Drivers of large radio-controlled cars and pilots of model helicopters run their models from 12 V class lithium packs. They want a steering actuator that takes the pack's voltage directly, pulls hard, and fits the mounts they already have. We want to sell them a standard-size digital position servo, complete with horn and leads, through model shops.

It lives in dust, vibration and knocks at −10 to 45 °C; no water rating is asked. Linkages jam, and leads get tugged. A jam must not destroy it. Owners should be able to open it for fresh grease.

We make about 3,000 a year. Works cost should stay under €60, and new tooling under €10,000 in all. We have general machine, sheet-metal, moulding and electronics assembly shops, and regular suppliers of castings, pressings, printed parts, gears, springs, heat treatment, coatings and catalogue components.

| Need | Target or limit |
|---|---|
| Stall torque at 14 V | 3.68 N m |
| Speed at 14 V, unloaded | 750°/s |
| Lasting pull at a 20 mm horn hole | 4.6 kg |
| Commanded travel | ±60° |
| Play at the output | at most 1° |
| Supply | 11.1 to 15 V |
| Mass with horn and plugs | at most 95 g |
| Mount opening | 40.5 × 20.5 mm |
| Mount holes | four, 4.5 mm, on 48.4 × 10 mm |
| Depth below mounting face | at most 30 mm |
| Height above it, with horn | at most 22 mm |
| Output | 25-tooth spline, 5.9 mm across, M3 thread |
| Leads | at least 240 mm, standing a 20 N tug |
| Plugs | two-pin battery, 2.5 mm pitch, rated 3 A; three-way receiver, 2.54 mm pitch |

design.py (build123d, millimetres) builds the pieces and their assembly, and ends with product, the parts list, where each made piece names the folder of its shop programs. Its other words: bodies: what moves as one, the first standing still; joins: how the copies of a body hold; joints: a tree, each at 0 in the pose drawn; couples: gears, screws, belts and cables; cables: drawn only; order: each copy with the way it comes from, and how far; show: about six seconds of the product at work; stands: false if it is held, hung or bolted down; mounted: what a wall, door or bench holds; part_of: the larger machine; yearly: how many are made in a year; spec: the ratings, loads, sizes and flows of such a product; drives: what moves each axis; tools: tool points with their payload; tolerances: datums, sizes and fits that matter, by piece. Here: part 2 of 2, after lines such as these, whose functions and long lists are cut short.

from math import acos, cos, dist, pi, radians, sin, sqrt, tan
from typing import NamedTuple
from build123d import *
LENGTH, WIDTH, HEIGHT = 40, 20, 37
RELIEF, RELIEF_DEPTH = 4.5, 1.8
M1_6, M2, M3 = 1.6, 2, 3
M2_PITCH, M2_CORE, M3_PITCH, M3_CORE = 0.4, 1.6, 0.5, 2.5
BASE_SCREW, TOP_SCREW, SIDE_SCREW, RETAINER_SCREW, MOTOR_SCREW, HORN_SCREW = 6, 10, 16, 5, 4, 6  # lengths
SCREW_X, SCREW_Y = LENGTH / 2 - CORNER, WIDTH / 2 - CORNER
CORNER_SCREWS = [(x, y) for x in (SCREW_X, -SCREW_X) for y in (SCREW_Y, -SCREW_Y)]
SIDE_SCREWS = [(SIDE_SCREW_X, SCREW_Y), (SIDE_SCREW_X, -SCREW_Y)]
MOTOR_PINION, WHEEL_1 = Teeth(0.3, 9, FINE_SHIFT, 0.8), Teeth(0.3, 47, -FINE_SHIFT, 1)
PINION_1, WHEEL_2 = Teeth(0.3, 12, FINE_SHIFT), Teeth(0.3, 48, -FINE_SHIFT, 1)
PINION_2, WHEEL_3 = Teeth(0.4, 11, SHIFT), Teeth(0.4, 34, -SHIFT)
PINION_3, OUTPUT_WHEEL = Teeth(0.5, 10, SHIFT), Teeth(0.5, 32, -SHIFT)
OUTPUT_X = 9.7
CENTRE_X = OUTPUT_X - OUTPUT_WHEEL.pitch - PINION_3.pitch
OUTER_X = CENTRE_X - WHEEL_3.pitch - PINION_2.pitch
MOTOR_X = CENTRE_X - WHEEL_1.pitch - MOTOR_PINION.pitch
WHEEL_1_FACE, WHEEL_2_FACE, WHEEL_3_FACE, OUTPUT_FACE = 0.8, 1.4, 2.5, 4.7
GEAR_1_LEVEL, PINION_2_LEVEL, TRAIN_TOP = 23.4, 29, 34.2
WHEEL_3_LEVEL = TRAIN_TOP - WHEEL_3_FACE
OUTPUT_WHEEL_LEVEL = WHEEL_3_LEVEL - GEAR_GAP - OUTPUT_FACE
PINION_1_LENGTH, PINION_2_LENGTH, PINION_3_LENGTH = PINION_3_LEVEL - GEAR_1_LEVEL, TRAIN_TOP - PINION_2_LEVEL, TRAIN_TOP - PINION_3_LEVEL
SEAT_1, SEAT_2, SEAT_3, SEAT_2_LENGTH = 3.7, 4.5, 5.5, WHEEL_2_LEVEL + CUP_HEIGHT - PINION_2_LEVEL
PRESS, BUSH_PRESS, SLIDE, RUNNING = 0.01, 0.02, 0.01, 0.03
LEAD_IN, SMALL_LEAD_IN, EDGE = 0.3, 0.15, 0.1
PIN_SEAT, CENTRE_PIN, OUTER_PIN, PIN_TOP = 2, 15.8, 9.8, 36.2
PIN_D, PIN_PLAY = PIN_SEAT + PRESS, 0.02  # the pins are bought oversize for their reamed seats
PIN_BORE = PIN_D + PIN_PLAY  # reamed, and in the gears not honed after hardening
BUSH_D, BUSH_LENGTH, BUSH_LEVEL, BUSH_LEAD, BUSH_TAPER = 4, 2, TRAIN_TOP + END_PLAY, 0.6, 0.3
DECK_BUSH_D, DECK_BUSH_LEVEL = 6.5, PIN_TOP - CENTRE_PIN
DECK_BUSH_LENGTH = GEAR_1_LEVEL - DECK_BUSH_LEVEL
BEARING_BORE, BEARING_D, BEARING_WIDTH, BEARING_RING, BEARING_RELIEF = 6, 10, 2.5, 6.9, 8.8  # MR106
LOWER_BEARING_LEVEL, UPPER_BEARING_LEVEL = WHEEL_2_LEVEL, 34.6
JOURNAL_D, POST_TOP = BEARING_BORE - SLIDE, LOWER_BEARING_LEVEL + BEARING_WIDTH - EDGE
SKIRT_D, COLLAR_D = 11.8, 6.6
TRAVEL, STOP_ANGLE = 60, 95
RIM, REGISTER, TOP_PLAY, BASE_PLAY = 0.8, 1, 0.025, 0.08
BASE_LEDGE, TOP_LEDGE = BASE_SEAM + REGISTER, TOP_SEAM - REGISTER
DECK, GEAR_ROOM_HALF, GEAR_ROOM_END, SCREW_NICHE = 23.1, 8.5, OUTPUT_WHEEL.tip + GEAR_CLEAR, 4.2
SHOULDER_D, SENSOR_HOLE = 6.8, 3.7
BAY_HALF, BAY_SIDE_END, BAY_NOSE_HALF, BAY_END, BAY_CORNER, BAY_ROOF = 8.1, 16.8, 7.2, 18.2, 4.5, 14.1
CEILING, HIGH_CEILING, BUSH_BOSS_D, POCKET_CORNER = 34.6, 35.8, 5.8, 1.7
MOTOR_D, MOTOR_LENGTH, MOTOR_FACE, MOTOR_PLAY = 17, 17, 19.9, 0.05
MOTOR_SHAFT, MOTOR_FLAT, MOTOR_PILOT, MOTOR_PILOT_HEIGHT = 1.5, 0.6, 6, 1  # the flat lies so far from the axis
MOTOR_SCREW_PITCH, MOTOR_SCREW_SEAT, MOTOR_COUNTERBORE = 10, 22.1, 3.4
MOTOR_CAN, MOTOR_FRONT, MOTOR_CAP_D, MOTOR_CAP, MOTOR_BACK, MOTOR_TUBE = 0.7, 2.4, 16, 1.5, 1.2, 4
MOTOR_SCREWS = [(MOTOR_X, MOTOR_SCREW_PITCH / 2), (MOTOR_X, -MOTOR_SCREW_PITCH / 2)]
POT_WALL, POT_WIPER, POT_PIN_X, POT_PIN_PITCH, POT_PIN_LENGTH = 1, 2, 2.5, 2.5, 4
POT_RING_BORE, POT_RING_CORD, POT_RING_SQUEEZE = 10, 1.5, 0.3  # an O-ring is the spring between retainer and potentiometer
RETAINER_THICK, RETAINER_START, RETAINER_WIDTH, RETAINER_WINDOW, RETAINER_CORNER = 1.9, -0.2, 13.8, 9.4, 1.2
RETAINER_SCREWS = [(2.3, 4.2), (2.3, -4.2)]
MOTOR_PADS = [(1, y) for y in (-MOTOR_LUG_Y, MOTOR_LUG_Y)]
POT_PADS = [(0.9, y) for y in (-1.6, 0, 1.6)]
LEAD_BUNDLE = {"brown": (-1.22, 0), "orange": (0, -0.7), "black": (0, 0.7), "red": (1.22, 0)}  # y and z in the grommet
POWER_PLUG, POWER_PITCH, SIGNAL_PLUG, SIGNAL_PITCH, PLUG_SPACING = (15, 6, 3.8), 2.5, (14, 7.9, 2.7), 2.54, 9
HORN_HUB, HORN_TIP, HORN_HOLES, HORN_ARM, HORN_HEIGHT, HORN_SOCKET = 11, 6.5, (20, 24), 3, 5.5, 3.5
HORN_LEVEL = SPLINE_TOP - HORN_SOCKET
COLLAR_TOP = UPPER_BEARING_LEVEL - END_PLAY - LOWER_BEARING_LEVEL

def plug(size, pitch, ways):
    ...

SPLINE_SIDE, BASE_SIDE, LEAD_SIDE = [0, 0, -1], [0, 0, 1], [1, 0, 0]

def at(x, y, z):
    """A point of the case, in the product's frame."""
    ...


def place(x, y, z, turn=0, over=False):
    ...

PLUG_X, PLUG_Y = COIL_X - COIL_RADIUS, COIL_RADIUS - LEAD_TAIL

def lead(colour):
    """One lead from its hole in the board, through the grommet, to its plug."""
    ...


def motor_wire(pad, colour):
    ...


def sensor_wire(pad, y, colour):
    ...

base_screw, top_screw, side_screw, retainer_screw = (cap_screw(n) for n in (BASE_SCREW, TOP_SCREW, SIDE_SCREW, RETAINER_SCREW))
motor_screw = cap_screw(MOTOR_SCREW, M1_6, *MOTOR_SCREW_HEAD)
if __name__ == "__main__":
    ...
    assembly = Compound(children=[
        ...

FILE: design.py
        *[place(x, y, RELIEF_DEPTH, over=True) * base_screw for x, y in CORNER_SCREWS],  # Base screw
        *[place(x, y, HEIGHT - RELIEF_DEPTH) * top_screw for x, y in CORNER_SCREWS],  # Top screw
        *[place(x, y, HEIGHT - RELIEF_DEPTH) * side_screw for x, y in SIDE_SCREWS],  # Side screw
        *[place(x, y, MOTOR_SCREW_SEAT) * motor_screw for x, y in MOTOR_SCREWS],  # Motor screw
        *[place(x, y, BAY_ROOF - RETAINER_THICK, over=True) * retainer_screw for x, y in RETAINER_SCREWS],  # Retainer screw
        Location((PLUG_X, PLUG_Y, 0), (0, 0, -90)) * plug(POWER_PLUG, POWER_PITCH, 2),  # Power plug-1
        Location((PLUG_X + PLUG_SPACING, PLUG_Y, 0), (0, 0, -90)) * plug(SIGNAL_PLUG, SIGNAL_PITCH, 3),  # Signal plug-1
    ])


# ---------------------------------------------------------------- product

ALUMINIUM, GEAR_STEEL, BUSH_STEEL = "aluminium 6061-T6", "case-hardening steel 16MnCr5", "alloy steel 42CrMo4"
CASE_FINISH = "#2f363d anodised aluminium"
WIRE_FINISH = {"brown": "#7a3b34 plastic", "orange": "#f59a38 plastic", "black": "black plastic", "red": "#e62a38 plastic"}
MOTOR = "coreless brushed DC motor 1717, 14 V, 26000 rpm, 1.3 A continuous, 6.1 A and 31 mN m at stall, flatted shaft"
POTENTIOMETER = "servo potentiometer 13 mm, 5 kohm linear, 220 degrees, with locating peg"
BEARING = "ball bearing MR106 6x10x2.5"
VOLTS, STALL_TORQUE, SPEED, MOTOR_OHMS = 14, 3.68, 750, 2.3  # N m and degrees a second at that voltage
SEAT_POSITION, SPIGOT_PLACE, LEVEL_PLACE = 0.025, 0.012, 0.02  # tolerances of the seats, the top cover's register and the faces that set end play
HARDENED_BORE = [0, 0.02]  # the pinions' bores after the quench: none under the reamer's size, as the wheel's press closes them


def made(name, material, finish):
    return {name: {"folder": name.lower().replace(" ", "_"), "material": material, "finish": finish}}


def m2_screw(length):
    return {"bought": f"small-head socket cap screw M2x{length}, class 12.9, thread lock", "material": "steel", "finish": "blackened steel",
            "threads": [{"male": True, "d": M2, "pitch": M2_PITCH, "from": [0, 0, 0], "to": [0, 0, -length]}]}


def hinge(name, body, x, z):
    return {"name": name, "type": "hinge", "on": "case", "moves": body, "at": at(x, 0, z), "axis": SPLINE_SIDE}


def mesh(follows, drive, small, large, between):
    return {"follows": follows, "drive": drive, "ratio": -large.count / small.count, "between": between}


def copies(name, count):
    return [f"{name}-{k + 1}" for k in range(count)]


def put(names, way, travel):
    return {"put": names, "from": way, "travel": travel}


def seat(x, y, z, size="H7"):
    return {"at": [x, y, z], "size": size, "position": SEAT_POSITION}


def faces(*points, place=LEVEL_PLACE):
    return [{"at": list(point), "place": place} for point in points]


def register_faces(inset):
    """The four sides of the top cover's spigot, or of its register."""
    x, y, z = LENGTH / 2 - inset, WIDTH / 2 - inset, TOP_LEDGE + REGISTER / 2
    return faces((x, 0, z), (-x, 0, z), (0, y, z), (0, -y, z), place=SPIGOT_PLACE)


def drawing(*features, **datums):
    return {"general": "ISO 2768-mK", **datums, "features": list(features)}


def on_pin(length, size, *more):
    """A pinion or bush: its bore and both thrust faces."""
    radius = PIN_BORE / 2 + 2 * EDGE
    return drawing({"at": [0, 0, length / 2], "size": size, "ra": 0.8}, *faces((radius, 0, length)), *more, datums=[[radius, 0, 0], [0, 0, length / 2]])


def bush_drawing(seat, length):
    """Its outside is held close, so that it stays tight in the warm aluminium."""
    return on_pin(length, "H6", {"at": [(seat + BUSH_PRESS) / 2, 0, length / 2], "size": "js6", "ra": 0.8})


def ledge_datums(inset):
    x, y, z = LENGTH / 2 - inset, WIDTH / 2 - inset, TOP_LEDGE + REGISTER / 2
    return [[SCREW_X - M2, SCREW_Y, TOP_LEDGE], [0, y, z], [x, 0, z]]


product = {
    "name": "Digital coreless steel-gear servo, 12 V, 37 kg cm",
    "yearly": 3000,
    "pieces": {
        **made("Middle case", ALUMINIUM, CASE_FINISH),
        **made("Top cover", ALUMINIUM, CASE_FINISH),
        **made("Bottom cover", ALUMINIUM, CASE_FINISH),
        **made("Motor pinion", GEAR_STEEL, "steel"),
        **made("First wheel", GEAR_STEEL, "steel"),
        **made("First pinion", GEAR_STEEL, "steel"),
        **made("Second wheel", GEAR_STEEL, "steel"),
        **made("Second pinion", GEAR_STEEL, "steel"),
        **made("Third wheel", GEAR_STEEL, "steel"),
        **made("Third pinion", GEAR_STEEL, "steel"),
        **made("Output gear", GEAR_STEEL, "steel"),
        **made("Deck bush", BUSH_STEEL, "steel"),
        **made("Cover bush", BUSH_STEEL, "steel"),
        **made("Sensor retainer", ALUMINIUM, "aluminium"),
        **made("Control board", "FR4", "green plastic"),
        **made("Insulating pad", "silicone", "light grey rubber"),
        **made("Grommet", "rubber NBR", "black rubber"),
        **made("Horn", ALUMINIUM, CASE_FINISH),
        "Motor": {"bought": MOTOR, "material": "steel", "finish": "zinc steel", "grams": 16,
                  "threads": [{"male": False, "d": M1_6, "pitch": 0.35, "from": [0, y, 0], "to": [0, y, -MOTOR_FRONT]} for _, y in MOTOR_SCREWS]},
        "Motor rotor": {"bought": MOTOR, "material": "copper", "finish": "copper", "grams": 2},
        "Potentiometer": {"bought": POTENTIOMETER, "material": "PBT-GF30", "finish": "#24508c plastic", "grams": 0.9},
        "Potentiometer shaft": {"bought": POTENTIOMETER, "material": "acetal (POM)", "finish": "black plastic", "grams": 0.4},
        "Sensor ring": {"bought": f"ORING {POT_RING_BORE}x{POT_RING_CORD}"},
        "Bearing inner ring": {"bought": BEARING, "material": "bearing steel 100Cr6", "finish": "steel", "grams": 0.15},
        "Bearing outer ring": {"bought": BEARING, "material": "bearing steel 100Cr6", "finish": "steel", "grams": 0.45},
        "Centre pin": {"bought": f"hardened ground pin, oversize needle roller {PIN_D}x{CENTRE_PIN}", "material": "bearing steel 100Cr6", "finish": "steel"},
        "Outer pin": {"bought": f"hardened ground pin, oversize needle roller {PIN_D}x{OUTER_PIN}", "material": "bearing steel 100Cr6", "finish": "steel"},
        "Base screw": m2_screw(BASE_SCREW),
        "Top screw": m2_screw(TOP_SCREW),
        "Side screw": m2_screw(SIDE_SCREW),
        "Retainer screw": m2_screw(RETAINER_SCREW),
        "Motor screw": {"bought": f"ISO4762 M1.6x{MOTOR_SCREW}, thread lock", "finish": "blackened steel"},
        "Horn screw": {"bought": f"ISO7380 M3x{HORN_SCREW}, thread lock", "finish": "blackened steel"},
        "Power plug": {"bought": "two-pin battery plug, RCY type, 2.5 mm pitch", "material": "PA6", "finish": "red plastic", "grams": 0.5},
        "Signal plug": {"bought": "three-way receiver plug, JR type, 2.54 mm pitch", "material": "PA6", "finish": "black plastic", "grams": 0.4},
    },
    # The upper bearing's inner ring is a sliding fit and the sensor's tongue a push fit; both turn with the output gear
    "bodies": {
        "case": ["Middle case-1"],
        "output shaft": ["Output gear-1", "Bearing outer ring-1", "Bearing inner ring-2", "Potentiometer shaft-1", "Horn-1", "Horn screw-1"],
        "third gear": ["Third wheel-1", "Third pinion-1"],
        "second gear": ["Second wheel-1", "Second pinion-1"],
        "first gear": ["First wheel-1", "First pinion-1"],
        "rotor": ["Motor rotor-1", "Motor pinion-1"],
    },
    "joins": [
        ["Motor pinion-1", "Motor rotor-1", "glue"],  # retaining compound; the flat carries the torque
        ["First pinion-1", "First wheel-1", "press"],
        ["Second pinion-1", "Second wheel-1", "press"],
        ["Third pinion-1", "Third wheel-1", "press"],
        ["Centre pin-1", "Deck bush-1", "press"],
        ["Deck bush-1", "Middle case-1", "press"],
        ["Outer pin-1", "Middle case-1", "press"],
        ["Cover bush-1", "Top cover-1", "press"],
        ["Cover bush-2", "Top cover-1", "press"],
        ["Bearing outer ring-1", "Output gear-1", "press"],
        ["Bearing outer ring-2", "Top cover-1", "press"],
        ["Horn-1", "Output gear-1", "press"],
        ["Insulating pad-1", "Bottom cover-1", "glue"],  # its own adhesive back
    ],
    # The range is the controller's; the stop lug meets the top cover at 95 degrees each way, inside the potentiometer's track.
    "joints": [
        {**hinge("output", "output shaft", OUTPUT_X, OUTPUT_WHEEL_LEVEL + OUTPUT_FACE), "range": [-TRAVEL, TRAVEL]},
        hinge("gear 3", "third gear", CENTRE_X, WHEEL_3_LEVEL),
        hinge("gear 2", "second gear", OUTER_X, PINION_2_LEVEL + SEAT_2_LENGTH),
        hinge("gear 1", "first gear", CENTRE_X, GEAR_1_LEVEL + WHEEL_1_FACE),
        hinge("motor", "rotor", MOTOR_X, MOTOR_FACE),
    ],
    "couples": [
        mesh("gear 3", "output", PINION_3, OUTPUT_WHEEL, ["Third pinion-1", "Output gear-1"]),
        mesh("gear 2", "gear 3", PINION_2, WHEEL_3, ["Second pinion-1", "Third wheel-1"]),
        mesh("gear 1", "gear 2", PINION_1, WHEEL_2, ["First pinion-1", "Second wheel-1"]),
        mesh("motor", "gear 1", MOTOR_PINION, WHEEL_1, ["Motor pinion-1", "First wheel-1"]),
    ],
    "drives": [{"joint": "output", "by": ["Motor-1", "Motor rotor-1"], "rated": STALL_TORQUE / 4, "peak": STALL_TORQUE, "speed": SPEED, "brake": False}],
    "tools": [{"on": "Horn-1", "at": at(OUTPUT_X - HORN_HOLES[0], 0, HORN_LEVEL + HORN_HEIGHT), "payload_kg": 4.6}],
    # Battery rail: 11.1 to 15 V, 5.5 A at stall, from the power plug by the red and black leads to J1 and fuse F1. Unplugging it stops the servo.
    # Logic rail: 5 V, 10 mA, from regulator U2, for controller U1, current amplifier U4 and the potentiometer.
    # Command: 1520 us pulses from the signal plug by the orange and brown leads to J2.
    # Motor: bridge Q1 to Q4 with gate driver U3, by two wires from J3. Potentiometer: three wires from J4, the wiper to U1's converter. There is no brake.
    # U1 reads the motor's current across shunt R5 and ends each pulse at 5.5 A: 28 mN m, which gives the stall torque down to a gear efficiency of 64%.
    # It lowers that limit to 1.3 A after 0.6 s of blockage; its program is not part of this design
    "cables": [
        *[lead(colour) for colour in LEAD_BUNDLE],
        *[motor_wire(pad, colour) for pad, colour in zip(MOTOR_PADS, ("red", "black"))],
        *[sensor_wire(pad, k * POT_PIN_PITCH, colour) for pad, k, colour in zip(POT_PADS, (-1, 0, 1), ("red", "orange", "black"))],
    ],
    # The gears are greased before the top cover goes on; the leads are threaded through the grommet, and all wires soldered, as the board goes in
    "order": [
        {"put": ["Middle case-1"]},
        put(["Deck bush-1"], SPLINE_SIDE, 15),
        put(["Centre pin-1", "Outer pin-1"], SPLINE_SIDE, 15),
        {"group": "motor", "steps": [{"put": ["Motor-1", "Motor rotor-1"]}, put(["Motor pinion-1"], SPLINE_SIDE, 5)]},
        put(["@motor"], BASE_SIDE, 30),
        put(copies("Motor screw", 2), SPLINE_SIDE, 15),
        put(["Potentiometer-1", "Potentiometer shaft-1"], BASE_SIDE, 35),
        put(["Sensor ring-1"], BASE_SIDE, 20),
        put(["Sensor retainer-1"], BASE_SIDE, 20),
        put(copies("Retainer screw", 2), BASE_SIDE, 20),
        {"group": "first gear", "steps": [{"put": ["First wheel-1"]}, put(["First pinion-1"], SPLINE_SIDE, 5)]},
        put(["@first gear"], SPLINE_SIDE, 15),
        {"group": "second gear", "steps": [{"put": ["Second wheel-1"]}, put(["Second pinion-1"], SPLINE_SIDE, 5)]},
        put(["@second gear"], SPLINE_SIDE, 15),
        {"group": "output gear", "steps": [{"put": ["Output gear-1"]}, put(["Bearing inner ring-1", "Bearing outer ring-1"], BASE_SIDE, 5)]},
        put(["@output gear"], SPLINE_SIDE, 15),
        {"group": "third gear", "steps": [{"put": ["Third wheel-1"]}, put(["Third pinion-1"], BASE_SIDE, 5)]},
        put(["@third gear"], SPLINE_SIDE, 15),
        {"group": "top cover", "steps": [{"put": ["Top cover-1"]}, put(copies("Cover bush", 2), BASE_SIDE, 10), put(["Bearing inner ring-2", "Bearing outer ring-2"], BASE_SIDE, 10)]},
        put(["@top cover"], SPLINE_SIDE, 15),
        put(copies("Top screw", 4) + copies("Side screw", 2), SPLINE_SIDE, 20),
        put(["Grommet-1"], BASE_SIDE, 10),
        put(["Control board-1"], BASE_SIDE, 10),
        {"group": "bottom cover", "steps": [{"put": ["Bottom cover-1"]}, put(["Insulating pad-1"], SPLINE_SIDE, 6)]},
        put(["@bottom cover"], BASE_SIDE, 10),
        put(copies("Base screw", 4), BASE_SIDE, 10),
        put(["Horn-1"], SPLINE_SIDE, 10),
        put(["Horn screw-1"], SPLINE_SIDE, 10),
        put(["Power plug-1", "Signal plug-1"], [0, -1, 0], 20),
    ],
    "show": [
        {"move": {"output": TRAVEL}, "seconds": 1.2},
        {"move": {"output": -TRAVEL}, "seconds": 2},
        {"move": {"output": TRAVEL / 2}, "seconds": 1.2},
        {"move": {"output": -TRAVEL / 2}, "seconds": 0.8},
        {"move": {"output": 0}, "seconds": 0.8},
    ],
    "tolerances": {
        "Middle case": drawing(
            *register_faces(RIM), seat(OUTPUT_X + JOURNAL_D / 2, 0, POST_TOP - 1, "h8"), seat(CENTRE_X, 0, DECK - 1, "H6"), seat(OUTER_X, 0, PINION_2_LEVEL - 1, "H6"),
            {"at": [MOTOR_X, 0, MOTOR_FACE + MOTOR_PILOT_HEIGHT / 2], "position": 2 * SEAT_POSITION}, {"at": [MOTOR_X, 0, MOTOR_FACE - 1], "size": "H8", "position": 2 * SEAT_POSITION},
            *faces((OUTPUT_X + (JOURNAL_D + SHOULDER_D) / 4, 0, LOWER_BEARING_LEVEL), (CENTRE_X, PIN_D, DECK_BUSH_LEVEL), (OUTER_X, PIN_D, PINION_2_LEVEL)), datums=ledge_datums(RIM)),
        "Top cover": drawing(
            *register_faces(RIM + TOP_PLAY), *[seat(x, 0, CEILING + 1, "H6") for x in (OUTPUT_X, CENTRE_X + BUSH_D / 2, OUTER_X + BUSH_D / 2)],
            *faces((OUTPUT_X + (BEARING_D + BEARING_RELIEF) / 4, 0, UPPER_BEARING_LEVEL + BEARING_WIDTH), *[(x, BUSH_D / 4, BUSH_LEVEL + BUSH_LENGTH) for x in (CENTRE_X, OUTER_X)]),
            datums=ledge_datums(RIM + TOP_PLAY)),
        "Output gear": drawing(
            seat(0, 0, BEARING_WIDTH / 2, "H6"), seat(JOURNAL_D / 2, 0, COLLAR_TOP + 1, "h6"), *faces((-(JOURNAL_D + COLLAR_D) / 4, 0, COLLAR_TOP)),
            datums=[[(BEARING_D + BEARING_RELIEF) / 4, 0, BEARING_WIDTH], [0, 0, BEARING_WIDTH / 2]]),
        "First pinion": on_pin(PINION_1_LENGTH, HARDENED_BORE),
        "Second pinion": on_pin(PINION_2_LENGTH, HARDENED_BORE),
        "Third pinion": on_pin(PINION_3_LENGTH, HARDENED_BORE),
        "Deck bush": bush_drawing(DECK_BUSH_D, DECK_BUSH_LENGTH),
        "Cover bush": bush_drawing(BUSH_D, BUSH_LENGTH),
    },
    "stands": False,
    "mounted": ["Middle case-1"],
    "part_of": "radio-controlled car or helicopter",
    "spec": {"grams": 73, "volts": VOLTS, "loads": [{"joint": "output", "newton_metres": STALL_TORQUE}]},
}
